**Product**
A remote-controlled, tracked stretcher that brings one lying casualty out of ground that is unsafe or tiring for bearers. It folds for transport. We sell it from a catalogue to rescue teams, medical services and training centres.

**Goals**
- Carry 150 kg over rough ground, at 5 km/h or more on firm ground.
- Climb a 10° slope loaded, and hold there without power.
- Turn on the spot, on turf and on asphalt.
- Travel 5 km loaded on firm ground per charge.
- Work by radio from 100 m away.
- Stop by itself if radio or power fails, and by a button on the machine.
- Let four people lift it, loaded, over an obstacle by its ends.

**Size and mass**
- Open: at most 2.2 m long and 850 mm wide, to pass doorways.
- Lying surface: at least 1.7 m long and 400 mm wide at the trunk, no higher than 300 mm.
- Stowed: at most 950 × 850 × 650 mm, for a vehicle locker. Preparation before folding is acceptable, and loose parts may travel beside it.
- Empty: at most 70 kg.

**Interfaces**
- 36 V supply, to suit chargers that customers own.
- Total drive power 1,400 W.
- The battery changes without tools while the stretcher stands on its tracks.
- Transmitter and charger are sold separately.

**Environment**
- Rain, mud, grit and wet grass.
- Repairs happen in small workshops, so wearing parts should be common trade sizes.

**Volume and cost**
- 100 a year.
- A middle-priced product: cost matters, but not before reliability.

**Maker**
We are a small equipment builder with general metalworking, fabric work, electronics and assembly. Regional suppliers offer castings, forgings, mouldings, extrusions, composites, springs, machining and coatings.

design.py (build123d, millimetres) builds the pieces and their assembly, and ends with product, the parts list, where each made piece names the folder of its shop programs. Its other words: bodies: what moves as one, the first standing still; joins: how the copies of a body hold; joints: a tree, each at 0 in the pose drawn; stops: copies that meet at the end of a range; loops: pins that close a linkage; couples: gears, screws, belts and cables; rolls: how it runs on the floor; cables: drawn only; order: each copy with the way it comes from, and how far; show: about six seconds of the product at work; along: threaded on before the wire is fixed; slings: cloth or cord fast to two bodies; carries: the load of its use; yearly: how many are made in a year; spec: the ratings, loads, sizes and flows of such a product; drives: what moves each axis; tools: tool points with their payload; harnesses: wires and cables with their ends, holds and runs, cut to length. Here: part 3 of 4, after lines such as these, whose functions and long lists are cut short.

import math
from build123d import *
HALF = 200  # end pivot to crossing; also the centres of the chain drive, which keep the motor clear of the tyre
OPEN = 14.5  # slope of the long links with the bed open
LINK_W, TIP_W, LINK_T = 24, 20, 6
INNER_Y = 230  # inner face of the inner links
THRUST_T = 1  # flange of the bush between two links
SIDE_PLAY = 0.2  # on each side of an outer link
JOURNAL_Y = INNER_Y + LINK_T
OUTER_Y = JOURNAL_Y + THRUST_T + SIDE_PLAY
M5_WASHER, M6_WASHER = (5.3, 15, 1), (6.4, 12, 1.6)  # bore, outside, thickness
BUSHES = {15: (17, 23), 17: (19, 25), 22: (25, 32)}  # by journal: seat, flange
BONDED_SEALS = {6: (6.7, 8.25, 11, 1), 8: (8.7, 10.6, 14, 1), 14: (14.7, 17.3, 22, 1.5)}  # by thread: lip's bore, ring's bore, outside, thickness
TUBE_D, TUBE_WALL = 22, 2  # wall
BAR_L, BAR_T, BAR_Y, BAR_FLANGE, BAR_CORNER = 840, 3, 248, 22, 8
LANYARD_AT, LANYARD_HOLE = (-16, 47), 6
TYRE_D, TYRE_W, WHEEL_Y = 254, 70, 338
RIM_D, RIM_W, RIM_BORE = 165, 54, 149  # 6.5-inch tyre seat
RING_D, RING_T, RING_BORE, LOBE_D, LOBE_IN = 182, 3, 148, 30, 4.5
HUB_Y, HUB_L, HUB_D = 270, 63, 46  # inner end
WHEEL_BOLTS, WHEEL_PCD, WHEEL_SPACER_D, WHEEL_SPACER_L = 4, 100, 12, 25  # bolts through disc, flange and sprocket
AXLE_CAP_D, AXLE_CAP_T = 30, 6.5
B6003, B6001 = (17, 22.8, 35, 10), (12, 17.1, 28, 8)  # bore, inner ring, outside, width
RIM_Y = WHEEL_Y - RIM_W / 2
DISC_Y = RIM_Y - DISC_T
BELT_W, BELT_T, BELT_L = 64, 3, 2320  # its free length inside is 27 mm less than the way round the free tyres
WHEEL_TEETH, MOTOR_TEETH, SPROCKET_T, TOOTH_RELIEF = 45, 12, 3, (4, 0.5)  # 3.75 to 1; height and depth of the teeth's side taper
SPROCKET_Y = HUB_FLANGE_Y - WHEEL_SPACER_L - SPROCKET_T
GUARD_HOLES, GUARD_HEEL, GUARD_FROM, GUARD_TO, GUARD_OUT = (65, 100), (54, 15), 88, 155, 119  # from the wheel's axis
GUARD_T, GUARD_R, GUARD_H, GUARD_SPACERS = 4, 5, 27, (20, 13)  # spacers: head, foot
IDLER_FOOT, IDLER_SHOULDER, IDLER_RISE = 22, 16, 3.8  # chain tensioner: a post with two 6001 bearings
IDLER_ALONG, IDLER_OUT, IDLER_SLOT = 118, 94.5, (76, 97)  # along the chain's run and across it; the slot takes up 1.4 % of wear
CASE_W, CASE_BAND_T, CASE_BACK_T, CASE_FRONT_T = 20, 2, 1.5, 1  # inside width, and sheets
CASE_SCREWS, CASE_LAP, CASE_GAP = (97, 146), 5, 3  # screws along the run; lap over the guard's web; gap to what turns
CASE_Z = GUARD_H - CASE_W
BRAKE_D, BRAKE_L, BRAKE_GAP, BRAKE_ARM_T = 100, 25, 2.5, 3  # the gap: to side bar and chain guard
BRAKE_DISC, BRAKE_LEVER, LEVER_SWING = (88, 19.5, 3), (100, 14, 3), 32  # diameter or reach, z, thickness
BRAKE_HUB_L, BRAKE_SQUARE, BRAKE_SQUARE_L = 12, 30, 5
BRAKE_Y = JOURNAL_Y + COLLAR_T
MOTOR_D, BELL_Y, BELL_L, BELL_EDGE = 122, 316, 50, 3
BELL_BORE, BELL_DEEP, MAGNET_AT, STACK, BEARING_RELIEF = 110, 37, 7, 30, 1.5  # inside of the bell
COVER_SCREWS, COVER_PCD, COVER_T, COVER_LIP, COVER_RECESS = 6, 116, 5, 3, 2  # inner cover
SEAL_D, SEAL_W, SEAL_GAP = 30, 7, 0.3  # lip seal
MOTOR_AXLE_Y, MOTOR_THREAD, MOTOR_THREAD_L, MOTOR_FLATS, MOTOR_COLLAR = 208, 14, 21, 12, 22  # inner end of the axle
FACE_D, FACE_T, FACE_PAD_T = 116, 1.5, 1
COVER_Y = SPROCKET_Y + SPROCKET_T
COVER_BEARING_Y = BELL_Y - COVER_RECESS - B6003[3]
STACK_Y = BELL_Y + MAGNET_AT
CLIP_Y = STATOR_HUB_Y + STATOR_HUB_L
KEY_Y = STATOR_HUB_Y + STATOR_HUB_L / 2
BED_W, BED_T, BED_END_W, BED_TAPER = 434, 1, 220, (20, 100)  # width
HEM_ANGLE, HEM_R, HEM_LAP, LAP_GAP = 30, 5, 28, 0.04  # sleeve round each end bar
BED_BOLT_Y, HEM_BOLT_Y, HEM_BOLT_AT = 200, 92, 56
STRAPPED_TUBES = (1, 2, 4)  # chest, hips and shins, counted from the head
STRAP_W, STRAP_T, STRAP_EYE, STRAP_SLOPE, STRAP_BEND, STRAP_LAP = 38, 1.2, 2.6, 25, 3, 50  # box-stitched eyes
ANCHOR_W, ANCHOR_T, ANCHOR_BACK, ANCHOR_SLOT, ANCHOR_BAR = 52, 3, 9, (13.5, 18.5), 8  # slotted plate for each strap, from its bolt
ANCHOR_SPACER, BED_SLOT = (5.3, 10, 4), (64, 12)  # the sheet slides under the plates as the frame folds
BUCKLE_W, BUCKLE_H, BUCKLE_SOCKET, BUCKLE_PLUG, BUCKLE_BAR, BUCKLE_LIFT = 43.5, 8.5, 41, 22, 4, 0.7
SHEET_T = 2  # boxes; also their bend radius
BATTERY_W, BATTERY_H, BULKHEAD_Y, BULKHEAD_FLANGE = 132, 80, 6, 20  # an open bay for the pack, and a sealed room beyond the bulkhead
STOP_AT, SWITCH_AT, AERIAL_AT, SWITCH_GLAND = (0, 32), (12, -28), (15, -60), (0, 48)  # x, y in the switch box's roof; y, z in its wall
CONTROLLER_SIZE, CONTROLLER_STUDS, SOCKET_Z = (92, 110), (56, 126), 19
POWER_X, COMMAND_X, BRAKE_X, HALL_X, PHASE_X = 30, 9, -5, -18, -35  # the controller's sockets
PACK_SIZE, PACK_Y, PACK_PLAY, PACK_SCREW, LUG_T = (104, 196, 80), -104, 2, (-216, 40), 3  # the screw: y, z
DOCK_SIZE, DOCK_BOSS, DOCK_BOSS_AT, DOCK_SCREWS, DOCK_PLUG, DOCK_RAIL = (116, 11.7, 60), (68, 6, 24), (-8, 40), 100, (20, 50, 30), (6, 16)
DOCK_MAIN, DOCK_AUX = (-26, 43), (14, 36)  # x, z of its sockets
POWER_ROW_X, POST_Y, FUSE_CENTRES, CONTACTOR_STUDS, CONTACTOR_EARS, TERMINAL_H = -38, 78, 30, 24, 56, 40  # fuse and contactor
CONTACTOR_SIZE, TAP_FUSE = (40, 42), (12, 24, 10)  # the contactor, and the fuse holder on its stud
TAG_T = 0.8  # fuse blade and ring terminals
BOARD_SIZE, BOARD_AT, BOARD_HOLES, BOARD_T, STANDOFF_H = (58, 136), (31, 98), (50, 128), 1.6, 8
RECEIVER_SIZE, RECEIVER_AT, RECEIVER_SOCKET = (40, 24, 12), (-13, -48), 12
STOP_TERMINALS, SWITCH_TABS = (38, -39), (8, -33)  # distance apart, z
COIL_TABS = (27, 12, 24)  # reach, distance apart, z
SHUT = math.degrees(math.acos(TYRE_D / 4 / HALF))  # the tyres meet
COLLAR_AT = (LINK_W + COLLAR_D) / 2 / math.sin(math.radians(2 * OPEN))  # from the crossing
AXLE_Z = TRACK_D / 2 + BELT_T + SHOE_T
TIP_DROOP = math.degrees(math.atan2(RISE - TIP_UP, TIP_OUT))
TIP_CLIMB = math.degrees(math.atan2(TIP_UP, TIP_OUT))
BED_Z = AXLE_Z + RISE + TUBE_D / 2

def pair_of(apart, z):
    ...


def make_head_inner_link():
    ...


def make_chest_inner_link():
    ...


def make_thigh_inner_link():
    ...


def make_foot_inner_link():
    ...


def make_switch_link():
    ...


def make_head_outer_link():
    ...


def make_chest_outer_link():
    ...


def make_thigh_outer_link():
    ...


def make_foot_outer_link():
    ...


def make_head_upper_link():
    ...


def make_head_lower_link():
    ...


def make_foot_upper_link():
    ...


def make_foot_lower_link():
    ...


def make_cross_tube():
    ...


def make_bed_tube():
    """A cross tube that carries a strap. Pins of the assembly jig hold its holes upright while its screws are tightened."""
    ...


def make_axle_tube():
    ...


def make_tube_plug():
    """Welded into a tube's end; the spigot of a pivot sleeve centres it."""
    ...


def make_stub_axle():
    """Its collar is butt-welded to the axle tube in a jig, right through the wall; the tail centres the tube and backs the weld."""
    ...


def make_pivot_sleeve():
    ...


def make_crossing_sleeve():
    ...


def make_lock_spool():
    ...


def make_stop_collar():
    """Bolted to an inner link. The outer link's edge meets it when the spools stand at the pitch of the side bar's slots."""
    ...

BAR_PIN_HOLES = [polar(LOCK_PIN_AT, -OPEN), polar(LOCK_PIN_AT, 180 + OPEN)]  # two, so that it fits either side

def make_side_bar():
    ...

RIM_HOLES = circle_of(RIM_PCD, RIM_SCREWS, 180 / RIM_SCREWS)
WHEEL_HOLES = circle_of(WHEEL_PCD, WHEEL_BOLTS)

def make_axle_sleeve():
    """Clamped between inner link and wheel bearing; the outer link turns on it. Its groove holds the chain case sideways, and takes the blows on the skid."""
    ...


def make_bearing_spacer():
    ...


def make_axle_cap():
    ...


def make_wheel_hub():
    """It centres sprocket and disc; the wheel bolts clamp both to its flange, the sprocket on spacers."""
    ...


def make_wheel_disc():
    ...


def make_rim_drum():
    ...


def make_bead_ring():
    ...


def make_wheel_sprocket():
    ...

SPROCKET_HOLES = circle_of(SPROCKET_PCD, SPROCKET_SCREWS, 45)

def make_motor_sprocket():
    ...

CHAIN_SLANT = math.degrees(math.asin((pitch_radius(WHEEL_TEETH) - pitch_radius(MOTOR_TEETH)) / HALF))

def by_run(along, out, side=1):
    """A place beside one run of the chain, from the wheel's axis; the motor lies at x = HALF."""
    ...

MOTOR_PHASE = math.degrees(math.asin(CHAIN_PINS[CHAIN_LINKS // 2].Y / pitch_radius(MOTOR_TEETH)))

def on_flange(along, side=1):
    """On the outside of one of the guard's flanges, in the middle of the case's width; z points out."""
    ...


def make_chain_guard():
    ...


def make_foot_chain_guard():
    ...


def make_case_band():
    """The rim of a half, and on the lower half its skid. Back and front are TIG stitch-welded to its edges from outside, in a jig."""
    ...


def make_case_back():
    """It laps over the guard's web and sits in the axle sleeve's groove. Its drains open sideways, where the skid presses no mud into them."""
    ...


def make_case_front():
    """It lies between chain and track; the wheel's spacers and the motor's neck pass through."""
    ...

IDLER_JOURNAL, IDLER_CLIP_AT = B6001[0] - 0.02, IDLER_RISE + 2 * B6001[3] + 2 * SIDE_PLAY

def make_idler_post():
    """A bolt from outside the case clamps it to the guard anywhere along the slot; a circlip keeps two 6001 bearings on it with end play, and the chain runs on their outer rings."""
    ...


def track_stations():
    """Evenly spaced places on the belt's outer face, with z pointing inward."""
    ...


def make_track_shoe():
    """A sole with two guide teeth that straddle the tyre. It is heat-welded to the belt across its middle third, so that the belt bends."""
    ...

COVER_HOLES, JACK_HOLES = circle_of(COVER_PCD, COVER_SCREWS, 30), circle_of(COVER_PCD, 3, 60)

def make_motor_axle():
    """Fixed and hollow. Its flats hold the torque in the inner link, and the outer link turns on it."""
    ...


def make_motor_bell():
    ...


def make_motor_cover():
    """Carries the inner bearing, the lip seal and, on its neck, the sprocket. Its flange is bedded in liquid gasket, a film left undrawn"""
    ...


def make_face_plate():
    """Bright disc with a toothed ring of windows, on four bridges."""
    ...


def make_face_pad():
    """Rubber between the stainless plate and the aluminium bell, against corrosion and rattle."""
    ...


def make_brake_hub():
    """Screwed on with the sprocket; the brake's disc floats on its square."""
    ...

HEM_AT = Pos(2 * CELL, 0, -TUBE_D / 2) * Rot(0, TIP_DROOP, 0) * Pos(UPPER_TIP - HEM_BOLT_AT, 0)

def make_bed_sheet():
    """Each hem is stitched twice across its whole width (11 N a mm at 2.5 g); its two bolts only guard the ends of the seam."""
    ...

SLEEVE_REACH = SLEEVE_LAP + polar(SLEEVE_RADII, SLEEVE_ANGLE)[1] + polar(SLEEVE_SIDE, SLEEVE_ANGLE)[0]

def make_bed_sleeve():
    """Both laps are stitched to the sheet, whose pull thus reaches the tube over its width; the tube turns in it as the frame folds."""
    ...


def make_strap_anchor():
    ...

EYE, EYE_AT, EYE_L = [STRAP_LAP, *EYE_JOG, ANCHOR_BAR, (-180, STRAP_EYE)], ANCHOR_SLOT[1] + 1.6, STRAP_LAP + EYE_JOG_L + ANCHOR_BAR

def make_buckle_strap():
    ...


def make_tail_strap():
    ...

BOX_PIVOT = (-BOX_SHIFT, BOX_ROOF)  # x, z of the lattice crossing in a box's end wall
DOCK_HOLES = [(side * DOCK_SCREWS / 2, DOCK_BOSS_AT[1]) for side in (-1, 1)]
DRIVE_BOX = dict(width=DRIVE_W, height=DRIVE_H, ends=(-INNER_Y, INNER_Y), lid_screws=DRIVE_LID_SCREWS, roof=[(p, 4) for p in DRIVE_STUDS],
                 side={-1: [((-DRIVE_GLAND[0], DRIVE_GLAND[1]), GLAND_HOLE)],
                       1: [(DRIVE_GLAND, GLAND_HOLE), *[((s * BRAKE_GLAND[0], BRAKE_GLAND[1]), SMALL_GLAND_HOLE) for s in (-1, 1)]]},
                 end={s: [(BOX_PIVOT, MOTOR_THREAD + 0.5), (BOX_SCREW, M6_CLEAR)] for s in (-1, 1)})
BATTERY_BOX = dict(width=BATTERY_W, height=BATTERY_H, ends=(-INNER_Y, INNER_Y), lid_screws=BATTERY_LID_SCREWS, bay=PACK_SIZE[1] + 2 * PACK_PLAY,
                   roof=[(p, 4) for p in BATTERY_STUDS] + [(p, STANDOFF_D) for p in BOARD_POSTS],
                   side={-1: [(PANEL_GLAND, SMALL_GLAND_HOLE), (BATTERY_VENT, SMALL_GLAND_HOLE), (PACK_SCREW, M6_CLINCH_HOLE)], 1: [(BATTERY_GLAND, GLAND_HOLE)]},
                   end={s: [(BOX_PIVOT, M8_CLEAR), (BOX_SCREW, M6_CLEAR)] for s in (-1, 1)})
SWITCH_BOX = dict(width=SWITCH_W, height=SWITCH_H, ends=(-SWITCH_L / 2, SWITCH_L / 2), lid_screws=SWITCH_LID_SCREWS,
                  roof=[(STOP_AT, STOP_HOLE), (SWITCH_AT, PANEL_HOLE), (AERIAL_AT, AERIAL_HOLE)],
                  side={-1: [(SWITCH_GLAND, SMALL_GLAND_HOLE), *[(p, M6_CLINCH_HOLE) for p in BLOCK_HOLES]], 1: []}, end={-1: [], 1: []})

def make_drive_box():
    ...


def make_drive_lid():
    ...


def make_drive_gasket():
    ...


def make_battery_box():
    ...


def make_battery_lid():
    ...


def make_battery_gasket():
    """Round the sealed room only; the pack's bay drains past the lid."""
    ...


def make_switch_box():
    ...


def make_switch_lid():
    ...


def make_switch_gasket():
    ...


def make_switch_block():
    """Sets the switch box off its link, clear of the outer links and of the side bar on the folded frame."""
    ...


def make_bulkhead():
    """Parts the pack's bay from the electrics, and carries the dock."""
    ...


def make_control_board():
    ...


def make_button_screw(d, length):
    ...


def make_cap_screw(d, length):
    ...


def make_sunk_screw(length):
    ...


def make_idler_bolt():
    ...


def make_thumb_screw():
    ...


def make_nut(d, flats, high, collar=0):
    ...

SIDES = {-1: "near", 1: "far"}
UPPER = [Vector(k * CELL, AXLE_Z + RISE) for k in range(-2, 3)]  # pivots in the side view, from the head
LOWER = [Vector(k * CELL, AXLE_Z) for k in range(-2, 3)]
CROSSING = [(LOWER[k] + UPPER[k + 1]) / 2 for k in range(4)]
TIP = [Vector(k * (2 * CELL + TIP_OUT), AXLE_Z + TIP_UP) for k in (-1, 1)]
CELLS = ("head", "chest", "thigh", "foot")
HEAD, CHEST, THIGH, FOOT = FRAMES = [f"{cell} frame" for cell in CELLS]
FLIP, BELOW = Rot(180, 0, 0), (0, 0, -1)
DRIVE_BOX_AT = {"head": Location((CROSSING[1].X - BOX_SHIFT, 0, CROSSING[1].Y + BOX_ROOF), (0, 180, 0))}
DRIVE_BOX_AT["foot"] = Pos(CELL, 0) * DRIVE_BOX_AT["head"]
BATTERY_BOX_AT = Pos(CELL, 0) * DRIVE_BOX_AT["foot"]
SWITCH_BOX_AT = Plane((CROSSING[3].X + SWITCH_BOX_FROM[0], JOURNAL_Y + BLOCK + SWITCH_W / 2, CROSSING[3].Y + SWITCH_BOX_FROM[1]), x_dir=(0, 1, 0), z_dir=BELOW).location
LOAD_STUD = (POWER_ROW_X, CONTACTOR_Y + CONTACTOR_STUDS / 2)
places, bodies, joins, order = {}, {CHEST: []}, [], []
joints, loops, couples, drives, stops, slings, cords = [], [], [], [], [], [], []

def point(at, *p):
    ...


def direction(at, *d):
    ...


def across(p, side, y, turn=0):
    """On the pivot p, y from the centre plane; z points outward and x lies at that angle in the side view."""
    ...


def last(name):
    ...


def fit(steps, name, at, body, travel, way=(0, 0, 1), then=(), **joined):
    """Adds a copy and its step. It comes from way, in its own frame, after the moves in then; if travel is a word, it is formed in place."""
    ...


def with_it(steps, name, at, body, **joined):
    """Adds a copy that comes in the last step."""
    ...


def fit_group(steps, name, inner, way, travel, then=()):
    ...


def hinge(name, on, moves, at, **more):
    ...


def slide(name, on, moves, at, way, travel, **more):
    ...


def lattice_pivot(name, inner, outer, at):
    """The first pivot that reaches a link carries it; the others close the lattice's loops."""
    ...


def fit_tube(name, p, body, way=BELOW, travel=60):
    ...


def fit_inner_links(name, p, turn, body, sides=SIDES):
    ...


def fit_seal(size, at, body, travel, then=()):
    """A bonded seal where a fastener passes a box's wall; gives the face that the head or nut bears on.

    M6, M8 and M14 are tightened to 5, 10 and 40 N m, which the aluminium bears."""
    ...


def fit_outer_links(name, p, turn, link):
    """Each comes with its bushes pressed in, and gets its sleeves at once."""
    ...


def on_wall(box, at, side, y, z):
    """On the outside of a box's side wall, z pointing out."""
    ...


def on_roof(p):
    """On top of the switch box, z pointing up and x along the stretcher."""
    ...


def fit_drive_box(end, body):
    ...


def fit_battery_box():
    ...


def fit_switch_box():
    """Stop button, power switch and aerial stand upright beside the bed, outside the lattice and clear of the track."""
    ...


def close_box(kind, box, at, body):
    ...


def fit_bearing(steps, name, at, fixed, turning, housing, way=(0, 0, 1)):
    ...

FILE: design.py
def fit_motor(name, p, side, turn, frame, braked):
    def at(y):
        return across(p, side, y, turn)

    def fixed(y):
        return across(p, side, y, OPEN)

    rotor, steps, cover_steps, bell_steps = f"{name} rotor", [], [], []
    axle = fit(steps, "Motor axle", fixed(MOTOR_AXLE_Y), frame, 50)
    fit(steps, "Stator key", fixed(KEY_Y), frame, 15, (0, 1, 0))
    fit(steps, "Stator", fixed(STACK_Y), frame, 60, press=axle)
    with_it(steps, "Windings", fixed(STACK_Y), frame)
    sensors = with_it(steps, "Hall board", fixed(STACK_Y), frame)
    fit(steps, "Stator circlip", fixed(CLIP_Y), frame, 25)
    fit(steps, "Stator lead", fixed(MOTOR_AXLE_Y), frame, "threaded", glue=sensors)
    cover = fit(cover_steps, "Motor cover", at(COVER_Y), rotor, 50)
    fit(cover_steps, "Lip seal", at(COVER_BEARING_Y - SEAL_W - SEAL_GAP), rotor, 40, press=cover)
    fit_bearing(cover_steps, "Bearing 6003", at(COVER_BEARING_Y), frame, rotor, cover)
    fit(cover_steps, "Motor sprocket", at(SPROCKET_Y), rotor, 20, BELOW)
    screw, seat = ("Brake screw", at(SPROCKET_Y - BRAKE_HUB_L)) if braked else ("Sprocket screw", at(SPROCKET_Y))
    if braked:
        fit(cover_steps, "Brake hub", seat, rotor, 20, BELOW)
    for hole in SPROCKET_HOLES:
        fit(cover_steps, screw, seat * Pos(*hole) * FLIP, rotor, 30)
    fit_group(steps, f"{name} motor cover", cover_steps, (0, -side, 0), 110)
    bell = fit(bell_steps, "Motor bell", at(BELL_Y), rotor, 50)
    fit_bearing(bell_steps, "Bearing 6001", at(BELL_Y + BELL_DEEP), frame, rotor, bell, BELOW)
    fit(bell_steps, "Magnet ring", at(STACK_Y), rotor, 50, BELOW, glue=bell)
    pad = fit(bell_steps, "Face pad", at(BELL_Y + BELL_L), rotor, 20, glue=bell)
    fit(bell_steps, "Face plate", across(p, side, BELL_Y + BELL_L + FACE_PAD_T, 90 + 90 * side), rotor, 20, glue=pad)
    fit_group(steps, f"{name} motor bell", bell_steps, (0, side, 0), 70)
    for hole in COVER_HOLES:
        fit(steps, "Cover screw", at(BELL_Y - COVER_T) * Pos(*hole) * FLIP, rotor, 20)
    fit_group(order, f"{name} motor", steps, (0, side, 0), 80)
    seat = fit_seal(MOTOR_THREAD, fixed(INNER_Y - SHEET_T) * FLIP, frame, 25)
    fit(order, "Motor nut", seat, frame, 25)  # sealing paste fills the flats under it, and is left undrawn
    hinge(rotor, frame, rotor, at(STACK_Y))

def fit_wheel(name, p, side, turn, frame):
    def at(y):
        return across(p, side, y, turn)

    wheel, steps = f"{name} wheel", []
    hub = fit(steps, "Wheel hub", at(HUB_Y), wheel, 50)
    fit_bearing(steps, "Bearing 6003", at(HUB_Y), frame, wheel, hub, BELOW)
    fit(steps, "Bearing spacer", at(HUB_Y + B6003[3]), frame, 60)
    fit_bearing(steps, "Bearing 6003", at(HUB_Y + HUB_L - B6003[3]), frame, wheel, hub)
    fit(steps, "Wheel sprocket", at(SPROCKET_Y), wheel, 20, BELOW)
    for spoke in PolarLocations(WHEEL_PCD / 2, WHEEL_BOLTS):
        fit(steps, "Wheel spacer", at(COVER_Y) * spoke, wheel, 45, (1, 0, 0))
        fit(steps, "Wheel bolt", at(SPROCKET_Y) * spoke * FLIP, wheel, 45)
    fit(steps, "Wheel disc", at(DISC_Y), wheel, 40)
    for hole in WHEEL_HOLES:
        fit(steps, "Wheel nut", at(RIM_Y) * Pos(*hole), wheel, 20)
    fit(steps, "Rim drum", at(RIM_Y), wheel, 40)
    for hole in RIM_HOLES:
        fit(steps, "Rim screw", at(DISC_Y) * Pos(*hole) * FLIP, wheel, 15)
    fit(steps, "Tyre", at(WHEEL_Y), wheel, 80)
    fit(steps, "Inner tube", at(WHEEL_Y), wheel, "threaded")
    fit(steps, "Bead ring", at(RIM_Y + RIM_W), wheel, 30)
    for hole in RIM_HOLES:
        fit(steps, "Rim screw", at(RIM_Y + RIM_W + RING_T) * Pos(*hole), wheel, 25)
    fit_group(order, wheel, steps, (0, side, 0), 120)
    fit(order, "Axle cap", at(HUB_Y + HUB_L), frame, 60)
    fit(order, "Axle screw", at(HUB_Y + HUB_L + AXLE_CAP_T), frame, 70)
    hinge(wheel, frame, wheel, at(WHEEL_Y))


def fit_guard(name, seat, end, link, lower):
    """The guard, with the idler on the lower run of the chain; lower: the side of the guard that lies below. Gives the guard's place."""
    steps, rise = [], GUARD_SPACERS[end == "foot"]
    at = seat * Pos(0, 0, rise)
    slot = at * Location(by_run(IDLER_ALONG, IDLER_OUT, lower), (0, 0, -lower * CHAIN_SLANT))
    post = slot * Pos(0, 0, GUARD_T)
    guard = fit(steps, "Foot chain guard" if end == "foot" else "Chain guard", at, link, 40)
    for side in SIDES:
        for along in CASE_SCREWS:
            fit(steps, "Clinch nut", at * on_flange(along, side) * Pos(0, 0, -GUARD_T) * FLIP, link, 10, press=guard)
    fit(steps, "Idler post", post, link, 45)
    fit(steps, "Idler washer", slot * FLIP, link, 20)
    fit(steps, "Idler bolt, thread lock", slot * FLIP * Pos(0, 0, M6_WASHER[2]), link, 25)
    for k, idler in enumerate((f"{name} inner idler", f"{name} outer idler")):
        bearing = post * Pos(0, 0, IDLER_RISE + k * (B6001[3] + SIDE_PLAY))
        fit(steps, "Bearing 6001 outer ring", bearing, idler, 30)
        with_it(steps, "Bearing 6001 inner ring", bearing, link)
        hinge(idler, link, idler, bearing * Pos(0, 0, B6001[3] / 2))
    fit(steps, "Idler circlip", post * Pos(0, 0, IDLER_CLIP_AT), link, 20)
    for x in GUARD_HOLES:
        fit(order, f"{end.title()} guard spacer", seat * Pos(x, 0), link, 30)
    fit_group(order, f"{name} guard", steps, direction(at, 0, 0, 1), 40)
    for x in GUARD_HOLES:
        fit(order, f"{end.title()} guard screw", at * Pos(x, 0, GUARD_T), link, 40)
    return at


def fit_case(name, at, link, lower):
    """The halves slide over the chain from below and above, with wheel and motor in place. One has its pieces turned over."""
    layers = (("Case back", CASE_Z - CASE_BACK_T, CASE_Z), ("Case front", GUARD_H, GUARD_H + CASE_FRONT_T))
    for side, half in ((lower, "lower"), (-lower, "upper")):
        def between(low, high):
            return at * (Pos(0, 0, low) if side > 0 else Pos(0, 0, high) * FLIP)

        steps = []
        rim = fit(steps, "Case band", between(CASE_Z, GUARD_H), link, 30)
        for way, (sheet, low, high) in zip((-side, side), layers):
            fit(steps, sheet, between(low, high), link, 20, (0, 0, way), weld=rim)
        fit_group(order, f"{name} {half} case", steps, direction(at, 0, side, 0), GUARD_OUT)
        for along in CASE_SCREWS:
            fit(order, "Case screw, thread lock", at * on_flange(along, side) * Pos(0, 0, CASE_BAND_T), link, 20)


def fit_stop(name, p, side, frame, rotor_turn, braked):
    """The collar that stops the lattice open. At the head its bolt also holds the brake's arm."""
    at, out = across(p, side, BRAKE_Y, OPEN), Pos(COLLAR_AT, 0)
    fit(order, "Stop collar", across(p, side, JOURNAL_Y, OPEN) * out, frame, 20)
    if braked:
        body = fit(order, "Brake body", at, frame, 40)
        with_it(order, "Brake disc", across(p, side, BRAKE_Y, rotor_turn), f"{name} rotor")
        lever = with_it(order, "Brake lever", at, f"{SIDES[side]} brake lever")
        hinge(f"{SIDES[side]} brake release", frame, f"{SIDES[side]} brake lever", at * Pos(0, 0, BRAKE_LEVER[1] + BRAKE_LEVER[2] / 2),
              axis=[0, side, 0], range=[0, LEVER_SWING], holds_by=[body, lever])
    fit(order, "Collar bolt", at * out * Pos(0, 0, BRAKE_ARM_T if braked else 0), frame, 40)
    fit(order, "Crossing nut", across(p, side, INNER_Y, OPEN) * out * FLIP, frame, 20)


def fit_drive(end, side):
    """Brake, guard, motor, wheel, chain and case. The link under the chain keeps the centres as the frame folds.

    A track pulls 365 N without end and 910 N at the peak; with 150 kg it needs 100 N on the level, 280 N up 10 degrees,
    and 495 N on turf or 660 N on asphalt to turn on the spot. Each brake holds 52 N m at its wheel, and the pair the loaded stretcher on 22 degrees."""
    name, head = f"{SIDES[side]} {end}", end == "head"
    axle, motor, turn, link = (LOWER[1], CROSSING[1], OPEN, CHEST) if head else (LOWER[3], CROSSING[2], 180 - OPEN, f"{SIDES[side]} thigh link")
    way, frame = (1, CHEST) if head else (-1, THIGH)
    fit_stop(name, motor, side, frame, turn + way * MOTOR_PHASE, head)
    guard = fit_guard(name, across(axle, side, (INNER_Y if head else OUTER_Y) + LINK_T, turn), end, link, way * side)
    fit_motor(name, motor, side, turn + way * MOTOR_PHASE, frame, head)
    fit_wheel(name, axle, side, turn + (3.5 if head else 13.5) * 360 / WHEEL_TEETH, CHEST if head else FOOT)
    chain = across(axle, side, SPROCKET_Y + SPROCKET_T / 2, turn)
    fit(order, "Chain", chain * FLIP if way == side else chain, link, "opened")
    fit_case(name, guard, link, way * side)
    couples.append({"follows": f"{name} rotor", "drive": f"{name} wheel", "between": [last("Motor sprocket"), last("Wheel sprocket")], "belt": last("Chain")})
    drives.append({"joint": f"{name} wheel", "by": [last("Stator"), last("Magnet ring")], "rated": 24.4, "peak": 61, "speed": 790, "brake": head})  # governed to 6.5 km/h


def fit_strap(name, at, frame, buckle):
    """A slotted plate on a spacer, bolted through the tube; the strap is sewn round its bar."""
    plate = at * Pos(0, 0, ANCHOR_SPACER[2])
    fit(order, "Anchor spacer", at, frame, 20)
    anchor = fit(order, "Strap anchor", plate, frame, 20)
    fit(order, "Anchor bolt", plate * Pos(0, 0, ANCHOR_T), frame, 45)
    fit(order, "Bed nut", at * Pos(0, 0, -TUBE_D) * FLIP, frame, 15, then=[[-40, 0, 0], [0, 0, -120]])
    lap = at * Pos(-EYE_AT - EYE_L, 0, BED_T + 2 * STRAP_T + LAP_GAP)
    strap = fit(order, name, lap, frame, "threaded")
    joins.extend([strap, bar, "tie"] for bar in (anchor, buckle))  # sewn eyes and a ladder lock, not knots


def bolt_hem(at):
    under = at * Pos(0, 0, -2 * BED_T - LAP_GAP) * FLIP
    fit(order, "Bed washer", at, CHEST, 20)
    fit(order, "Hem bolt", at * Pos(0, 0, M5_WASHER[2]), CHEST, 45)
    fit(order, "Bed washer", under, CHEST, 15)
    fit(order, "Bed nut", under * Pos(0, 0, M5_WASHER[2]), CHEST, 15)


# Each pivot of the lattice: its name, place, inner frame, outer link and journal
PIVOTS = [
    ("chest crossing", CROSSING[1], CHEST, "chest link", "Motor axle"),
    ("head axle", LOWER[1], CHEST, "head link", "Axle sleeve"),
    ("hip pivot", UPPER[2], CHEST, "thigh link", "Lock spool"),
    ("keel pivot", LOWER[2], THIGH, "chest link", "Pivot sleeve"),
    ("shoulder pivot", UPPER[1], HEAD, "chest link", "Lock spool"),
    ("foot axle", LOWER[3], FOOT, "thigh link", "Axle sleeve"),
    ("knee pivot", UPPER[3], THIGH, "foot link", "Lock spool"),
    ("neck pivot", UPPER[0], "head end", "head link", "Pivot sleeve"),
    ("head elbow", LOWER[0], HEAD, "head lower link", "Pivot sleeve"),
    ("foot elbow", LOWER[4], "foot end", "foot link", "Pivot sleeve"),
    ("ankle pivot", UPPER[4], FOOT, "foot upper link", "Pivot sleeve"),
    ("head crossing", CROSSING[0], HEAD, "head link", "Crossing sleeve"),
    ("thigh crossing", CROSSING[2], THIGH, "thigh link", "Motor axle"),
    ("foot crossing", CROSSING[3], FOOT, "foot link", "Crossing sleeve"),
    ("head tip", TIP[0], "head end", "head lower link", "Pivot sleeve"),
    ("foot tip", TIP[1], "foot end", "foot upper link", "Pivot sleeve"),
]
for name, p, frame, link, _ in PIVOTS:
    for side, hand in SIDES.items():
        lattice_pivot(f"{hand} {name}", frame, f"{hand} {link}", across(p, side, OUTER_Y + LINK_T / 2))
FOLD = round(2 * (SHUT - OPEN), 1)
joints[0].update(name="fold", range=[0, FOLD], holds_by="hand")  # only while folding: the side bars lock it open by their slots, and folded by their hooks
stops += [{"joint": "fold", "at": 0, "between": ["Chest outer link-1", "Stop collar-1"]}, {"joint": "fold", "at": FOLD, "between": ["Tyre-1", "Tyre-3"]}]

# The bed is sewn first, and the tubes are pushed through its sleeves and hems. Cloth and hem bolts are listed with the chest frame
fit(order, "Bed sheet", Pos(0, 0, BED_Z), CHEST, 50)
slings.append(["Bed sheet-1", "head end", "foot end"])
for p, frame in zip(UPPER[1:4], FRAMES):
    fit(order, "Bed sleeve", Pos(p.X - SLEEVE_REACH, 0, BED_Z - BED_T), CHEST, 40, BELOW, sew="Bed sheet-1")
    if frame != CHEST:
        slings.append([last("Bed sleeve"), frame, CHEST])
THROUGH = ((0, -1, 0), 2 * INNER_Y)
for k, (p, frame) in enumerate(zip(UPPER, ["head end", *FRAMES])):
    fit_tube("Bed tube" if k in STRAPPED_TUBES else "Cross tube", p, frame, *THROUGH)
BED_TUBES = [f"{name}-{k + 1}" for name in ("Bed tube", "Cross tube") for k in range(len(places[name]))]
fit_tube("Cross tube", TIP[0], "head end", *THROUGH)
fit_tube("Cross tube", TIP[1], "foot end", *THROUGH)

# The six inner frames are set up in a jig. All screws in tapped holes are set in thread lock
fit_tube("Axle tube", LOWER[1], CHEST)
fit_inner_links("Chest inner link", CROSSING[1], OPEN, CHEST)
fit_drive_box("head", CHEST)
fit_tube("Cross tube", LOWER[2], THIGH)
fit_inner_links("Thigh inner link", CROSSING[2], OPEN, THIGH)
fit_drive_box("foot", THIGH)
fit_tube("Axle tube", LOWER[3], FOOT)
fit_inner_links("Foot inner link", CROSSING[3], OPEN, FOOT, [-1])
fit_switch_box()
fit_battery_box()
PANEL_AFTER = last("Box screw")
close_box("Switch", SWITCH_BOX, SWITCH_BOX_AT, FOOT)
fit_tube("Cross tube", LOWER[0], HEAD)
fit_inner_links("Head inner link", CROSSING[0], OPEN, HEAD)
fit_inner_links("Head upper link", TIP[0], TIP_DROOP, "head end")
fit_tube("Cross tube", LOWER[4], "foot end")
fit_inner_links("Foot lower link", LOWER[4], TIP_CLIMB, "foot end")

# The outer links join them
for cell, p in zip(CELLS, CROSSING):
    fit_outer_links(f"{cell.title()} outer link", p, -OPEN, f"{cell} link")
fit_outer_links("Head lower link", TIP[0], -TIP_CLIMB, "head lower link")
fit_outer_links("Foot upper link", UPPER[4], -TIP_DROOP, "foot upper link")
for end in ("head", "foot"):
    for side in SIDES:
        fit_drive(end, side)

WIRED_AFTER = last("Case screw, thread lock")
fit(order, "Tap fuse", BATTERY_BOX_AT * Pos(*LOAD_STUD, SHEET_T + TERMINAL_H + TAG_T), FOOT, 60)
for p in ((POWER_ROW_X, POST_Y), LOAD_STUD):  # over the ring terminals
    fit(order, "Terminal nut", BATTERY_BOX_AT * Pos(*p, SHEET_T + TERMINAL_H + 2 * TAG_T), FOOT, 60)
close_box("Drive", DRIVE_BOX, DRIVE_BOX_AT["head"], CHEST)
close_box("Drive", DRIVE_BOX, DRIVE_BOX_AT["foot"], THIGH)
close_box("Battery", BATTERY_BOX, BATTERY_BOX_AT, FOOT)

# The pack is changed from the foot end without tools, with the stretcher on its tracks
fit(order, "Battery pack", BATTERY_BOX_AT, FOOT, PACK_SIZE[0] + 1, (-1, 0, 0), then=[[0, 0, -100]])
fit(order, "Thumb screw", on_wall(BATTERY_BOX, BATTERY_BOX_AT, -1, *PACK_SCREW) * Pos(0, 0, LUG_T), FOOT, 20)

for k in STRAPPED_TUBES:
    x, frame = UPPER[k].X, FRAMES[k - 1]
    at = Location((x, 0, BED_Z + BED_T + BUCKLE_LIFT), 90)
    buckle = fit(order, "Buckle socket", at, frame, 30), with_it(order, "Buckle plug", at, frame)
    for side, name, half in zip(SIDES, ("Buckle strap", "Tail strap"), buckle):
        fit_strap(name, Location((x, side * BED_BOLT_Y, BED_Z), side * 90), frame, half)
for turn in (180, 0):
    for side in SIDES:
        bolt_hem(Location((0, 0, BED_Z), turn) * HEM_AT * Pos(0, side * HEM_BOLT_Y, TUBE_D / 2 + BED_T))

for k, (side, hand) in enumerate(SIDES.items(), 1):
    bar = at = across(UPPER[2], side, BAR_Y, 90 + 90 * side)
    fit(order, "Side bar", at, f"{hand} side bar", 60, (0, 1, 0))
    slide(f"{hand} side bar", CHEST, f"{hand} side bar", at, (0, 1, 0), 60, loose=True, after={f"{hand} lock pin": 25})
    at = across(UPPER[2] + BAR_PIN_HOLES[0], side, BAR_Y + BAR_T, -90)
    fit(order, "Lock pin", at, f"{hand} lock pin", 25)
    slide(f"{hand} lock pin", f"{hand} thigh link", f"{hand} lock pin", at, (0, 0, 1), 25, loose=True)  # its sprung ball holds it with 20 N
    cords.append({"d": 3, "finish": "#8a8468 fabric", "through": [  # the pin's lanyard
        [f"{hand} side bar", point(bar, *LANYARD_AT, BAR_T / 2), [0, side, 0]],
        [f"{hand} side bar", point(bar, LANYARD_AT[0], 0, 16), BELOW],
        [f"{hand} side bar", point(bar, -side * 30, -50, 12), [1, 0, 0]],
        [f"{hand} lock pin", point(at, 24, 0, 7), [0, 0, 1]]]})
    at = across(LOWER[2], side, WHEEL_Y, 90 + 90 * side)
    # The track runs round with the wheels. It is lifted over the motors and worked over the flat tyres, whose air then tensions it;
    welding = []
    belt = fit(welding, "Track belt", at, f"{hand} track", 50)
    for station in track_stations():
        fit(welding, "Track shoe", at * station, f"{hand} track", 50, BELOW, weld=belt)
    order += [{"group": f"{hand} track", "steps": welding}, {"put": [f"@{hand} track"], "in_place": "wound"}]
    slide(f"{hand} track", CHEST, f"{hand} track", at, (0, 0, 1), 100, loose=True)
    couples.insert(0, {"follows": f"{hand} foot wheel", "drive": f"{hand} head wheel", "between": [f"Tyre-{k + 2}", f"Tyre-{k}"], "belt": belt})

# ---------------------------------------------------------------- wiring

# Traction rail, 36 V, 40 A at the controllers' limit, in silicone AWG10 that bears 50 A: pack > dock > 40 A fuse > contactor > "Traction" > foot controller > "Link" > head controller.
#   Each controller feeds two motors (11 A, 29 A peak) and their Hall sensors (5 V) through the four motor harnesses.
#   The board senses and precharges this rail through "Bus", behind a 2 A fuse on the contactor's stud.
# Control rail, 36 V, 1.2 A: the pack's auxiliary port > "Auxiliary" > 2 A fuse on the board > power switch ("Panel") > 5 V converter;
#   and on through the stop button ("Panel") to the contactor's coil ("Coil") and both brake coils ("Traction", "Link", "Near brake", "Far brake"), which the board's transistors switch.
#   Stop button, power switch, a blown fuse or a flat pack thus cut all four drives and let the springs apply the brakes.
#   The motors brake into the pack. If a full or cold pack refuses that current, the rail passes 43 V and the board applies the brakes.
# 5 V rail, 0.15 A: processor, RS-485 driver (screened pair in "Traction" and "Link") and receiver ("Panel", "Aerial").
# The pack is charged through its own port, in its bay or out of it.


def end_on(copy, by, at, p, out, row=(1, 0, 0), **more):
    return {"on": copy, "by": by, "at": point(at, *p), "out": direction(at, *out), "row": direction(at, *row), **more}


def on_board(ref, **more):
    return {"board": "Control board-1", "ref": ref, **more}


def on_dock(by, socket, **more):
    return end_on("Battery dock-1", by, BATTERY_BOX_AT, (socket[0], BULKHEAD_Y + DOCK_BOSS[1], socket[1]), (0, 1, 0), **more)


def on_controller(end, side, by, x):
    """The housings go on once the wires are through gland or axle. A motor's plugs pass its nut and link, so that it comes off with its lead."""
    copy = "Motor controller-1" if end == "head" else "Motor controller-2"
    return end_on(copy, by, DRIVE_BOX_AT[end], (x, side * CONTROLLER_SIZE[1] / 2, SOCKET_Z), (0, side, 0), fitted_in_place=True)


def in_gland(k, name="Cable gland"):
    at = places[name][k - 1]
    return {"by": f"{name}-{k}", "at": point(at, 0, 0, 10), "along": direction(at, 0, 0, 1)}


def led(at, *points):
    return [point(at, *p) for p in points]


def pin_to_pin(*cores):
    return [[net, str(pin), str(pin), colour, amps] for pin, (net, colour, amps) in enumerate(cores, 1)]


def trunk(name, end, glands, length, ends, runs, wires, amps, **holds):
    """Supply, command pair and brake pair from one box to the controller in the next, in an S across the frame that lets it fold."""
    at = DRIVE_BOX_AT[end]
    cores = (("A", "white", 0.05), ("B", "brown", 0.05), ("ARMED", "yellow", 1), ("BRAKE", "green", 1))
    return {
        "name": name, "after": WIRED_AFTER,
        "ends": {**ends, "in": on_controller(end, -1, "XT90", POWER_X), "listen": on_controller(end, -1, "JST PH 4", COMMAND_X)},
        "holds": {"from": in_gland(glands[0]), "to": in_gland(glands[1]), **holds},
        "runs": [*runs, {"via": ["from", length, *led(at, (-215, 60, 42), (-195, -60, 40)), "to"], "cover": "conduit 14"},
                 ["to", 140, *led(at, (15, -120, 19)), "in"], ["to", 135, *led(at, (-5, -115, 17)), "listen"]],
        "wires": [*wires[1:], ["BUS", wires[0], "in.1", "AWG10 red silicone", amps], ["GND", "supply.2", "in.2", "AWG10 black silicone", amps]],
        "cables": [{"kind": "4x0.22 screened twisted pair cable", "d": 5.2, "from": "command", "to": "listen", "cores": pin_to_pin(*cores)}],
    }


def brake_harness(k, side):
    """The coil's own cable, between the links and into the head box."""
    at, brake = DRIVE_BOX_AT["head"], places["Brake body"][k - 1]
    return {
        "name": f"{SIDES[side].title()} brake", "after": WIRED_AFTER,
        "ends": {"brake": end_on(f"Brake body-{k}", "lead", brake, (-BRAKE_D / 2, 0, 5), (-1, 0, 0), (0, 1, 0)), "out": on_controller("head", side, "JST PH 2", BRAKE_X)},
        "holds": {"guard": {"by": "tape", "on": f"Chain guard-{k}", "at": point(brake, GUARD_HOLES[1] - HALF, -side * 11, 9), "along": [1, 0, 0]},
                  "gland": in_gland(k, "Small gland"), "roof": {"by": "tape", "on": "Drive box-1", "at": point(at, 0, side * 140, 5), "along": [0, 1, 0]}},
        "runs": [["brake", 53, "guard", 120, *led(at, (92, side * 238, 27), (101, side * 208, 22)), "gland", 100, "roof", 90, "out"]],
        "cables": [{"kind": "2x0.22 cable", "d": 5, "from": "out", "to": "brake", "cores": pin_to_pin(("ARMED", "brown", 0.5), ("BRAKE", "blue", 0.5))}],
    }


def motor_harness(k, end, side):
    at, mouth = DRIVE_BOX_AT[end], (BOX_PIVOT[0], side * MOTOR_AXLE_Y, BOX_PIVOT[1])
    phases = [[net, f"motor.{net}", f"phase.{n}", f"AWG16 {colour} PTFE", 11] for n, (net, colour) in enumerate(zip("UVW", ("yellow", "green", "blue")), 1)]
    sensors = [[net, f"motor.{net}", f"hall.{n}", f"AWG28 {colour} PTFE", 0.03]
               for n, (net, colour) in enumerate(zip(("H5V", "H0V", "HU", "HV", "HW"), ("red", "black", "yellow", "green", "blue")), 1)]
    return {
        "name": f"{SIDES[side].title()} {end} motor", "after": WIRED_AFTER,
        "ends": {"motor": end_on(f"Stator lead-{k}", "mould", at, mouth, (0, -side, 0)),
                 "phase": on_controller(end, side, "MR30", PHASE_X), "hall": on_controller(end, side, "JST ZH 5", HALL_X)},
        "holds": {"fork": {"at": point(at, -28, side * 115, 34), "along": direction(at, 0, side, 0.3)}},
        "runs": [{"via": ["motor", 102, *led(at, (-27, side * 145, 39)), "fork"], "cover": "sleeve"}, ["fork", 55, "phase"], ["fork", 65, "hall"]],
        "wires": phases + sensors,
    }


BOX, RECEIVER = BATTERY_BOX_AT, places["Receiver"][0]
PANEL_CORES = (("FUSED", "red", 1.2), ("ON", "orange", 0.1), ("ARMED", "yellow", 1.1), ("+5V", "pink", 0.1), ("GND", "black", 0.1), ("RADIO", "white", 0.01))
PANEL_ENDS = ("switch.1", "switch.2", "stop_out.1", "receiver.1", "receiver.2", "receiver.3")
HARNESSES = [
    trunk("Traction", "foot", (4, 2), 420,
          {"supply": on_dock("XT90", DOCK_MAIN, fitted_in_place=True), "command": on_board("J5"),
           "fuse": end_on("Main fuse-1", "ring M5", BOX, (POWER_ROW_X, POST_Y, SHEET_T + TERMINAL_H + TAG_T), (0, -1, 0), (0, 0, 1)),
           "load": end_on("Contactor-1", "ring M5", BOX, (*LOAD_STUD, SHEET_T + TERMINAL_H), (1, 0, 0), (0, 0, 1))},
          [["supply", 39, "fuse"], ["supply", 47, "post", 135, *led(BOX, (-10, 100, 38), (20, 124, 40)), "from"], ["load", 110, "from"],
           ["command", 145, *led(BOX, (12, 91, 54), (25, 124, 50)), "from"]],
          ["load.1", ["PACK", "supply.1", "fuse.1", "AWG10 red silicone", 40]], 40,
          post={"tie": "Fuse post-1", "at": point(BOX, POWER_ROW_X + 12, POST_Y - 3, 35), "along": direction(BOX, 0.3, 1, 0)}),
    trunk("Link", "head", (3, 1), 430,
          {"supply": on_controller("foot", 1, "XT90", POWER_X), "command": on_controller("foot", 1, "JST PH 4", COMMAND_X)},
          [["supply", 79, "from"], ["command", 110, "from"]], ["supply.1"], 20),
    *[motor_harness(k, end, side) for k, (end, side) in enumerate([(end, side) for end in DRIVE_BOX_AT for side in SIDES], 1)],
    *[brake_harness(k, side) for k, side in enumerate(SIDES, 1)],
    {"name": "Auxiliary", "after": WIRED_AFTER, "ends": {"pack": on_dock("XT30", DOCK_AUX), "board": on_board("J1")},
     "runs": [["pack", 85, *led(BOX, (20, 51, 40), (24, 40, 48)), "board"]],
     "wires": [["AUX", "pack.1", "board.1", "AWG22 red silicone", 1.2], ["GND", "pack.2", "board.2", "AWG22 black silicone", 1.2]]},
    {"name": "Panel", "after": PANEL_AFTER,
     "ends": {"board": on_board("J2", fitted_in_place=True), "cores": {"by": "strip", "body": FOOT, "at": point(SWITCH_BOX_AT, -26, *SWITCH_GLAND), "along": [0, 1, 0]},
              "switch": end_on("Switch body-1", "solder", on_roof(SWITCH_AT), (0, 0, SWITCH_TABS[1]), BELOW, pitch=SWITCH_TABS[0]),
              "receiver": end_on("Receiver-1", "JST PH 3", RECEIVER, (RECEIVER_SOCKET, 0, RECEIVER_SIZE[2]), (0, 0, 1), fitted_in_place=True),
              **{name: end_on("Stop contacts-1", "ferrule", on_roof(STOP_AT), pair_of(*STOP_TERMINALS)[side > 0], (side, 0, 0), (0, 1, 0))
                 for name, side in (("stop_in", -1), ("stop_out", 1))}},
     "holds": {"from": in_gland(4, "Small gland"), "to": in_gland(3, "Small gland")},
     "runs": [["board", 135, *led(BOX, (10, 175, 50)), "from", 91, "to", 24, "cores"], ["cores", 60, "switch"], ["switch", 45, "stop_in"],
              ["cores", 115, *led(SWITCH_BOX_AT, (12, 20, 52), (12, 62, 50)), "stop_out"], ["cores", 100, *led(SWITCH_BOX_AT, (-3, -30, 52)), "receiver"]],
     "cables": [{"kind": "6x0.22 cable", "d": 5.2, "from": "board", "to": "cores", "cores": pin_to_pin(*PANEL_CORES)}],
     "wires": [*[[net, f"cores.{pin}", to, f"0.22 mm2 {colour}", amps] for pin, ((net, colour, amps), to) in enumerate(zip(PANEL_CORES, PANEL_ENDS), 1)],
               ["ON", "switch.2", "stop_in.1", "0.22 mm2 orange", 1.1]]},
    {"name": "Coil", "after": WIRED_AFTER,
     "ends": {"board": on_board("J3"),
              **{name: end_on("Contactor-1", "spade 4.8", places["Contactor"][0], (COIL_TABS[0], side * COIL_TABS[1] / 2, COIL_TABS[2]), (1, 0, 0), (0, 1, 0))
                 for name, side in (("plus", 1), ("minus", -1))}},
     "runs": [["board", 46, "plus"], ["board", 33, "minus"]],
     "wires": [["ARMED", "board.1", "plus.1", "AWG22 yellow silicone", 0.1], ["COIL", "board.2", "minus.1", "AWG22 blue silicone", 0.1]]},
    {"name": "Bus", "after": last("Terminal nut"),
     "ends": {"board": on_board("J4"), "fuse": end_on("Tap fuse-1", "lead", places["Tap fuse"][0], (TAP_FUSE[0] / 2, TAP_FUSE[1], -TAP_FUSE[2] / 2), (1, 0, 0), (0, 1, 0))},
     "runs": [["fuse", 55, "board"]], "wires": [["BUS", "fuse.1", "board.1", "AWG24 violet silicone", 0.1]]},
    {"name": "Aerial", "after": PANEL_AFTER,
     "ends": {"aerial": end_on("Aerial-1", "lead", places["Aerial"][0], (0, 0, -9), BELOW),
              "receiver": end_on("Receiver-1", "U.FL", RECEIVER, (-5, 0, RECEIVER_SIZE[2]), (0, 0, 1), (1, 0, 0), exit=[0, 1, 0])},
     "runs": [["aerial", 38, "receiver"]], "cables": [{"kind": "coax", "d": 1.13, "from": "aerial", "to": "receiver"}]},
]

# ---------------------------------------------------------------- materials and bought parts

GREEN, STEEL, ALUMINIUM, SHEET = "#2f4234 paint", "structural steel S355", "aluminium 6061-T6", "aluminium 5052-H32"
ALLOY_STEEL = "alloy steel 42CrMo4"
MOTOR_KIT = "frameless outer-rotor brushless motor, 36 V 350 W, 27 slots with 12 turns a coil, 30 poles of N42SH, 30 mm stack of insulated M270-35A, 6.9 N m rated, 17.3 N m peak"
STOP_UNIT, SWITCH_UNIT = "mushroom emergency stop switch 22 mm, twist release, 1 NC, 48 V DC 2 A, IP65", "sealed latching push switch 16 mm, 48 V DC 2 A, IP67"
BRAKE_UNIT = "slim spring-applied holding brake 100 x 25, 14 N m, coil 36 V 18 W, IP54, with torque arm and latching release lever whose switch opens the coil's circuit"
PACK_UNIT = "slide-in lithium-ion battery pack 36 V 17.5 Ah, 10S5P, IP67, with 60 A protection board, thermistor, and charge and auxiliary ports fused at 5 A"
CONTROLLER_UNIT = "dual brushless motor controller 36 V, 2 x 30 A peak, supply limited to 20 A, Hall inputs, RS-485; supply, bus and brake line looped through"
BUCKLE_UNIT = "side-release buckle 38 mm, acetal, black"


def made(material, finish, *names, **more):
    return {name: {"folder": name.lower().replace(" ", "_"), "material": material, "finish": finish, **more} for name in names}


def bought(what, material, finish, grams, *threads):
    return {"bought": what, "material": material, "finish": finish, "grams": grams, **({"threads": list(threads)} if threads else {})}


def thread(male, d, pitch, low, high, at=(0, 0)):
    return {"male": male, "d": d, "pitch": pitch, "from": [*at, low], "to": [*at, high]}


STANDARD = {
    "Pivot screw": "ISO10642 M8x35", "Crossing screw": "ISO10642 M8x30", "Spool screw": "ISO10642 M8x40", "Axle screw": "ISO10642 M8x20", "Collar bolt": "ISO7380 M8x30",
    "Wheel bolt": "ISO7380 M6x45", "Block screw": "ISO7380 M6x35", "Head guard screw": "ISO7380 M6x30", "Foot guard screw": "ISO7380 M6x22", "Box screw": "ISO7380 M6x8",
    "Anchor bolt": "ISO7380 M5x40", "Hem bolt": "ISO7380 M5x12", "Brake screw": "ISO7380 M4x22", "Rim screw": "ISO7380 M4x12", "Sprocket screw": "ISO7380 M4x10",
    "Lid screw": "ISO7380 M4x8", "Dock screw": "ISO7380 M4x8", "Board screw": "ISO7380 M3x6", "Cover screw": "ISO4762 M3x12", "Case screw, thread lock": "ISO7380 M4x10",
    "Pivot nut": "ISO7040 M8", "Wheel nut": "ISO7040 M6", "Bed nut": "ISO7040 M5", "Stud nut": "ISO10511 M4", "Terminal nut": "ISO7040 M5",
    "Motor nut": "ISO10511 M14x1.5", "Aerial nut": "ISO4035 M6x0.75", "Clinch stud": "STUD M4x12", "Idler bolt, thread lock": "ISO4017 M6x16", "Idler washer": "ISO7089 M6",
    **{f"Bearing {size} {ring} ring": f"BEARING {size}" for size in (6003, 6001) for ring in ("inner", "outer")},
}
PIECES = {
    **made(ALLOY_STEEL, GREEN, *[f"{cell.title()} {layer} link" for cell in CELLS for layer in ("inner", "outer")],
           "Head upper link", "Head lower link", "Foot upper link", "Foot lower link", "Switch link", "Stub axle"),
    **made(STEEL, GREEN, "Cross tube", "Bed tube", "Axle tube", "Tube plug", "Side bar"),
    **made(ALLOY_STEEL, "blackened steel", "Pivot sleeve", "Crossing sleeve", "Lock spool"),
    **made(STEEL, "blackened steel", "Axle sleeve", "Axle cap", "Bearing spacer", "Stop collar", "Idler post"),
    **made(ALLOY_STEEL, "steel", "Motor axle", "Brake hub"),
    **made("steel C45", "blackened steel", "Wheel sprocket", "Motor sprocket"),  # trade plate wheels for 1/2 x 1/8 inch chain, bored and drilled
    **made(ALUMINIUM, GREEN, "Wheel hub", "Wheel disc", "Rim drum", "Bead ring", "Motor cover", "Switch block"),
    **made(ALUMINIUM, "aluminium", "Motor bell"),
    **made(SHEET, GREEN, "Chain guard", "Drive box", "Drive lid", "Battery box", "Battery lid", "Bulkhead", "Switch box", "Switch lid"),
    **made(SHEET, GREEN, "Foot chain guard", "Case band", "Case back", "Case front"),
    **made("stainless steel 304", "stainless steel", "Face plate", "Strap anchor"),
    **made("rubber EPDM", "#25352b rubber", "Face pad"),
    **made("TPU", "#36393f plastic", "Track shoe"),  # 74 Shore D: the 140 N of a turn on the spot put 10 MPa into a tooth, and it gives 3 mm
    **made("foam", "black foam", "Drive gasket", "Battery gasket", "Switch gasket"),  # closed-cell EPDM
    **made("fabric", "#27362b fabric", "Bed sheet", "Bed sleeve"),  # polyurethane-coated polyester
    **made("fabric", "#6b7050 fabric", "Buckle strap", "Tail strap"),  # polyester webbing
    **made("FR4", "green", "Control board"),
    **{name: {"bought": what, "finish": "steel" if "BEARING" in what else "blackened steel" if "Wheel" in name else "zinc steel"} for name, what in STANDARD.items()},
    **{f"{name} bush": bought(f"flanged polymer plain bearing {d} x {seat} x {LINK_T + THRUST_T}, flange {flange} x {THRUST_T}", "acetal", "black plastic", grams)
       for name, grams, (d, (seat, flange)) in zip(("Pivot", "Motor", "Axle"), (0.8, 0.9, 1.5), BUSHES.items())},
    "Bed washer": bought("large or penny washer ISO7093 M5, 15 x 1, zinc steel", "steel", "zinc steel", 1.2),
    "Thumb screw": bought("knurled thumb screw M6 x 12, with collar, head 24 x 15", "steel", "zinc steel", 29, thread(True, 6, 1, 0, -12)),
    "Wheel spacer": bought("aluminium round spacer M6 x 25, plain, outside 12", "aluminium", "aluminium", 5.4),
    "Head guard spacer": bought("aluminium round spacer M6 x 20, plain, outside 14", "aluminium", "aluminium", 6.6),
    "Foot guard spacer": bought("aluminium round spacer M6 x 13, plain, outside 14", "aluminium", "aluminium", 4.3),

    "Anchor spacer": bought("steel round spacer M5 x 4, plain, outside 10", "steel", "zinc steel", 1.8),
    "Stator key": bought("parallel key DIN6885 A 6x6x14", "steel", "steel", 3.6),
    "Stator circlip": {**bought("shaft circlip DIN 471 20 x 1.2, groove 19 x 1.3", "spring steel", "blackened spring steel", 1.3), "flexible": True},
    "Idler circlip": {**bought("shaft circlip DIN 471 12 x 1, groove 11.5 x 1.1", "spring steel", "blackened spring steel", 0.5), "flexible": True},
    "Crossing nut": bought("flanged nylon-insert nut DIN 6926 M8", "steel", "zinc steel", 8, thread(False, 8, 1.25, 0, 7)),
    "Aerial seal": bought("flat rubber seal 6 x 12 x 1", "rubber EPDM", "black rubber", 0.1),
    "Clinch nut": bought("blind press-in nut B-M4-2", "steel", "zinc steel", 1.2, thread(False, 4, 0.7, -1.4, 6)),
    "M6 clinch nut": bought("blind press-in nut B-M6-2", "steel", "zinc steel", 3.5, thread(False, 6, 1, -1.4, 9)),
    "Standoff": bought("blind press-in post BSO-M3-8", "steel", "zinc steel", 0.6, thread(False, 3, 0.5, STANDOFF_H, 2.5)),
    **{f"M{size} seal {part}": bought(f"bonded seal M{size}, {bore} x {outside} x {t}, nitrile, 400 bar", material, finish, round(share * outside**2 * t, 2))
       for size, (bore, _, outside, t) in BONDED_SEALS.items()
       for part, material, finish, share in (("ring", "zinc steel", "zinc steel", 0.0025), ("lip", "rubber NBR", "black rubber", 0.0002))},
    "Drive corner seal": bought("polyurethane sealant, bead of 56 mm", "rubber", "grey rubber", 0.6),
    "Battery corner seal": bought("polyurethane sealant, bead of 80 mm", "rubber", "grey rubber", 0.8),
    "Switch corner seal": bought("polyurethane sealant, bead of 72 mm", "rubber", "grey rubber", 0.7),
    "Bulkhead seal": bought("polyurethane sealant, bead of 280 mm", "rubber", "grey rubber", 3.3),
    "Track belt": bought(f"endless flat belt {BELT_W} x {BELT_T}, {BELT_L} inside, weldable polyurethane with aramid cords", "TPU", "#2b2d31 rubber", 535),
    "Lip seal": bought("rotary shaft seal 17 x 30 x 7, type A, nbr", "rubber NBR", "black rubber", 7.4),
    "Chain": bought("roller chain 081, 1/2 x 1/8 inch, 62 pitches with joining link", "steel", "blackened steel", 234),
    "Tyre": bought("scooter tyre 10 x 2.70-6.5", "rubber", "#232427 rubber", 640),
    "Inner tube": bought("inner tube 10 x 2.70-6.5 with straight valve", "rubber butyl", "black rubber", 150),
    "Stator": bought(MOTOR_KIT, "steel", "grey steel", 715),
    "Windings": bought(MOTOR_KIT, "copper", "copper", 310),
    "Magnet ring": bought(MOTOR_KIT, "steel", "nickel", 392),
    "Hall board": bought(MOTOR_KIT, "FR4", "#1f6b3a plastic", 6),
    "Stator lead": bought("hub motor cable, 3 phases and 5 sensor cores", "silicone rubber", "black rubber", 12),
    "Lock pin": bought("detent pin 6 x 15 with ring, stainless", "stainless steel 304", "stainless steel", 8),
    "Brake body": bought(BRAKE_UNIT, "steel", "blackened steel", 1100),
    "Brake disc": bought(BRAKE_UNIT, "friction lining on steel", "grey steel", 50),
    "Brake lever": bought(BRAKE_UNIT, "steel", "blackened steel", 54),
    "Buckle socket": bought(BUCKLE_UNIT, "acetal", "black plastic", 6.4),
    "Buckle plug": bought(BUCKLE_UNIT, "acetal", "black plastic", 5.6),
    "Battery pack": bought(PACK_UNIT, "steel-cased cells in ABS", "black plastic", 2900),
    "Battery dock": bought("docking rail of the slide-in pack, 60 A blades, XT90 and XT30 sockets, IP67", "pa6", "black plastic", 150,
                           *[{"male": False, "d": 4, "pitch": 0.7, "from": [x, BULKHEAD_Y, z], "to": [x, BULKHEAD_Y - 8, z]} for x, z in DOCK_HOLES]),
    "Motor controller": bought(CONTROLLER_UNIT, "aluminium", "aluminium", 185),
    "Controller board": bought(CONTROLLER_UNIT, "FR4", "#1f6b3a plastic", 125),
    "Contactor": bought("sealed DC contactor 80 A, coil 36 V 3 W", "pa6 and copper", "black plastic", 170,
                        *[thread(True, 5, 0.8, TERMINAL_H, TERMINAL_H + 10, (0, side * CONTACTOR_STUDS / 2)) for side in SIDES]),
    "Fuse post": bought("standoff insulator 18 x 40, M4 base, M5 stud", "polyester", "#8c2a1e plastic", 24,
                        thread(False, 4, 0.7, 0, 12), thread(True, 5, 0.8, TERMINAL_H, TERMINAL_H + 10)),
    "Main fuse": bought("MIDI bolt-down fuse 40 A 58 V", "copper", "red plastic", 5),
    "Tap fuse": bought("stud-mount fuse holder with lead and mini blade fuse 2 A 58 V", "pa6 and copper", "black plastic", 7),
    "Receiver": bought("radio-control receiver 868 MHz, 5 V 0.1 A, serial output with failsafe", "ABS", "black plastic", 14),
    "Aerial": bought("bulkhead quarter-wave aerial 868 MHz", "ABS", "black plastic", 12, thread(True, 6, 0.75, 0, -9)),
    "Stop body": bought(STOP_UNIT, "pa6", "yellow plastic", 14, thread(True, 22, 1.5, -13, -0.5)),
    "Stop button": bought(STOP_UNIT, "pa6", "red plastic", 14),
    "Stop nut": bought(STOP_UNIT, "pa6", "grey plastic", 4, thread(False, 22, 1.5, 0, 6)),
    "Stop contacts": bought(STOP_UNIT, "pa6", "grey plastic", 17),
    "Switch body": bought(SWITCH_UNIT, "stainless steel 304", "stainless steel", 13.7, thread(True, 16, 1, 0, -15)),
    "Switch button": bought(SWITCH_UNIT, "stainless steel 304", "stainless steel", 2.3),
    "Switch nut": bought(SWITCH_UNIT, "nickel brass", "nickel", 2.4, thread(False, 16, 1, 0, 3)),
    "Cable gland": bought("cable gland M25 x 1.5 with multiple sealing insert for 3 cables of 4.5 to 5.5 mm, nylon, IP68", "pa6", "black plastic", 21, thread(True, 25, 1.5, 0, -9)),
    "Vent plug": bought("pressure vent plug M25 x 1.5, nylon, IP68", "pa6", "black plastic", 9, thread(True, 25, 1.5, 0, -8)),
    "Gland nut": bought("nylon locknut M25 x 1.5", "pa6", "black plastic", 2.7, thread(False, 25, 1.5, 0, 6)),
    "Small gland": bought("dome-top cable gland M12 x 1.5, cable 3 to 6.5 mm, nylon, IP68", "pa6", "black plastic", 3.6, thread(True, 12, 1.5, 0, -7)),
    "Small vent plug": bought("pressure vent plug M12 x 1.5, nylon, IP68", "pa6", "black plastic", 2.5, thread(True, 12, 1.5, 0, -8)),
    "Small gland nut": bought("nylon locknut M12 x 1.5", "pa6", "black plastic", 1, thread(False, 12, 1.5, 0, 5)),
}


def drive_to(distance, steer=0):
    """Rolls to that distance; steer is how far the near track has run ahead and the far one behind, in degrees of the wheels."""
    turn = math.degrees(distance / AXLE_Z)
    return {"roll": distance, "near head wheel": turn + steer, "far head wheel": turn - steer}


if __name__ == "__main__":
    head_inner_link = make_head_inner_link()
    head_outer_link = make_head_outer_link()
    chest_inner_link = make_chest_inner_link()
    chest_outer_link = make_chest_outer_link()
    thigh_inner_link = make_thigh_inner_link()
    thigh_outer_link = make_thigh_outer_link()
    foot_inner_link = make_foot_inner_link()
    foot_outer_link = make_foot_outer_link()
    switch_link = make_switch_link()
    head_upper_link = make_head_upper_link()
    head_lower_link = make_head_lower_link()
    foot_upper_link = make_foot_upper_link()
    foot_lower_link = make_foot_lower_link()
    stub_axle = make_stub_axle()
    cross_tube = make_cross_tube()
    bed_tube = make_bed_tube()
    axle_tube = make_axle_tube()
    tube_plug = make_tube_plug()
    side_bar = make_side_bar()
    pivot_sleeve = make_pivot_sleeve()
    crossing_sleeve = make_crossing_sleeve()
    lock_spool = make_lock_spool()
    stop_collar = make_stop_collar()
    axle_sleeve = make_axle_sleeve()
    axle_cap = make_axle_cap()
    bearing_spacer = make_bearing_spacer()
    motor_axle = make_motor_axle()
    wheel_sprocket = make_wheel_sprocket()
    motor_sprocket = make_motor_sprocket()
    wheel_hub = make_wheel_hub()
    wheel_disc = make_wheel_disc()
    rim_drum = make_rim_drum()
    bead_ring = make_bead_ring()
    motor_cover = make_motor_cover()
    motor_bell = make_motor_bell()
    brake_hub = make_brake_hub()
    chain_guard = make_chain_guard()
    foot_chain_guard = make_foot_chain_guard()
    case_band = make_case_band()
    case_back = make_case_back()
    case_front = make_case_front()
    idler_post = make_idler_post()
    drive_box = make_drive_box()
    drive_lid = make_drive_lid()
    battery_box = make_battery_box()
    battery_lid = make_battery_lid()
    bulkhead = make_bulkhead()
    switch_box = make_switch_box()
    switch_lid = make_switch_lid()
    switch_block = make_switch_block()
    face_plate = make_face_plate()
    face_pad = make_face_pad()
    track_shoe = make_track_shoe()
    drive_gasket = make_drive_gasket()
    battery_gasket = make_battery_gasket()
    switch_gasket = make_switch_gasket()
    bed_sheet = make_bed_sheet()
    bed_sleeve = make_bed_sleeve()
    strap_anchor = make_strap_anchor()
    buckle_strap = make_buckle_strap()
    tail_strap = make_tail_strap()
    control_board = make_control_board()
    pivot_screw = make_sunk_screw(35)
    crossing_screw = make_sunk_screw(30)
    spool_screw = make_sunk_screw(40)
    axle_screw = make_sunk_screw(20)
    collar_bolt = make_button_screw(8, 30)
    wheel_bolt = make_button_screw(6, 45)
    block_screw = make_button_screw(6, 35)
    box_screw = make_button_screw(6, 8)
    anchor_bolt = make_button_screw(5, 40)
    hem_bolt = make_button_screw(5, 12)
    brake_screw = make_button_screw(4, 22)
    rim_screw = make_button_screw(4, 12)
    sprocket_screw = make_button_screw(4, 10)
    case_screw = make_button_screw(4, 10)
    lid_screw = make_button_screw(4, 8)
    dock_screw = make_button_screw(4, 8)
    head_guard_screw = make_button_screw(6, 30)
    foot_guard_screw = make_button_screw(6, 22)
    board_screw = make_button_screw(3, 6)
    cover_screw = make_cap_screw(3, 12)
    idler_bolt = make_idler_bolt()
    thumb_screw = make_thumb_screw()
    pivot_nut = make_nut(8, 13, 6.8, 2.4)
    wheel_nut = make_nut(6, 10, 5.2, 1.8)
    bed_nut = make_nut(5, 8, 4.7, 1.5)
    stud_nut = make_nut(4, 7, 3.2, 1.8)
    terminal_nut = make_nut(5, 8, 4.7, 1.5)
    motor_nut = make_nut(MOTOR_THREAD, 21, 12.8, 4.2)
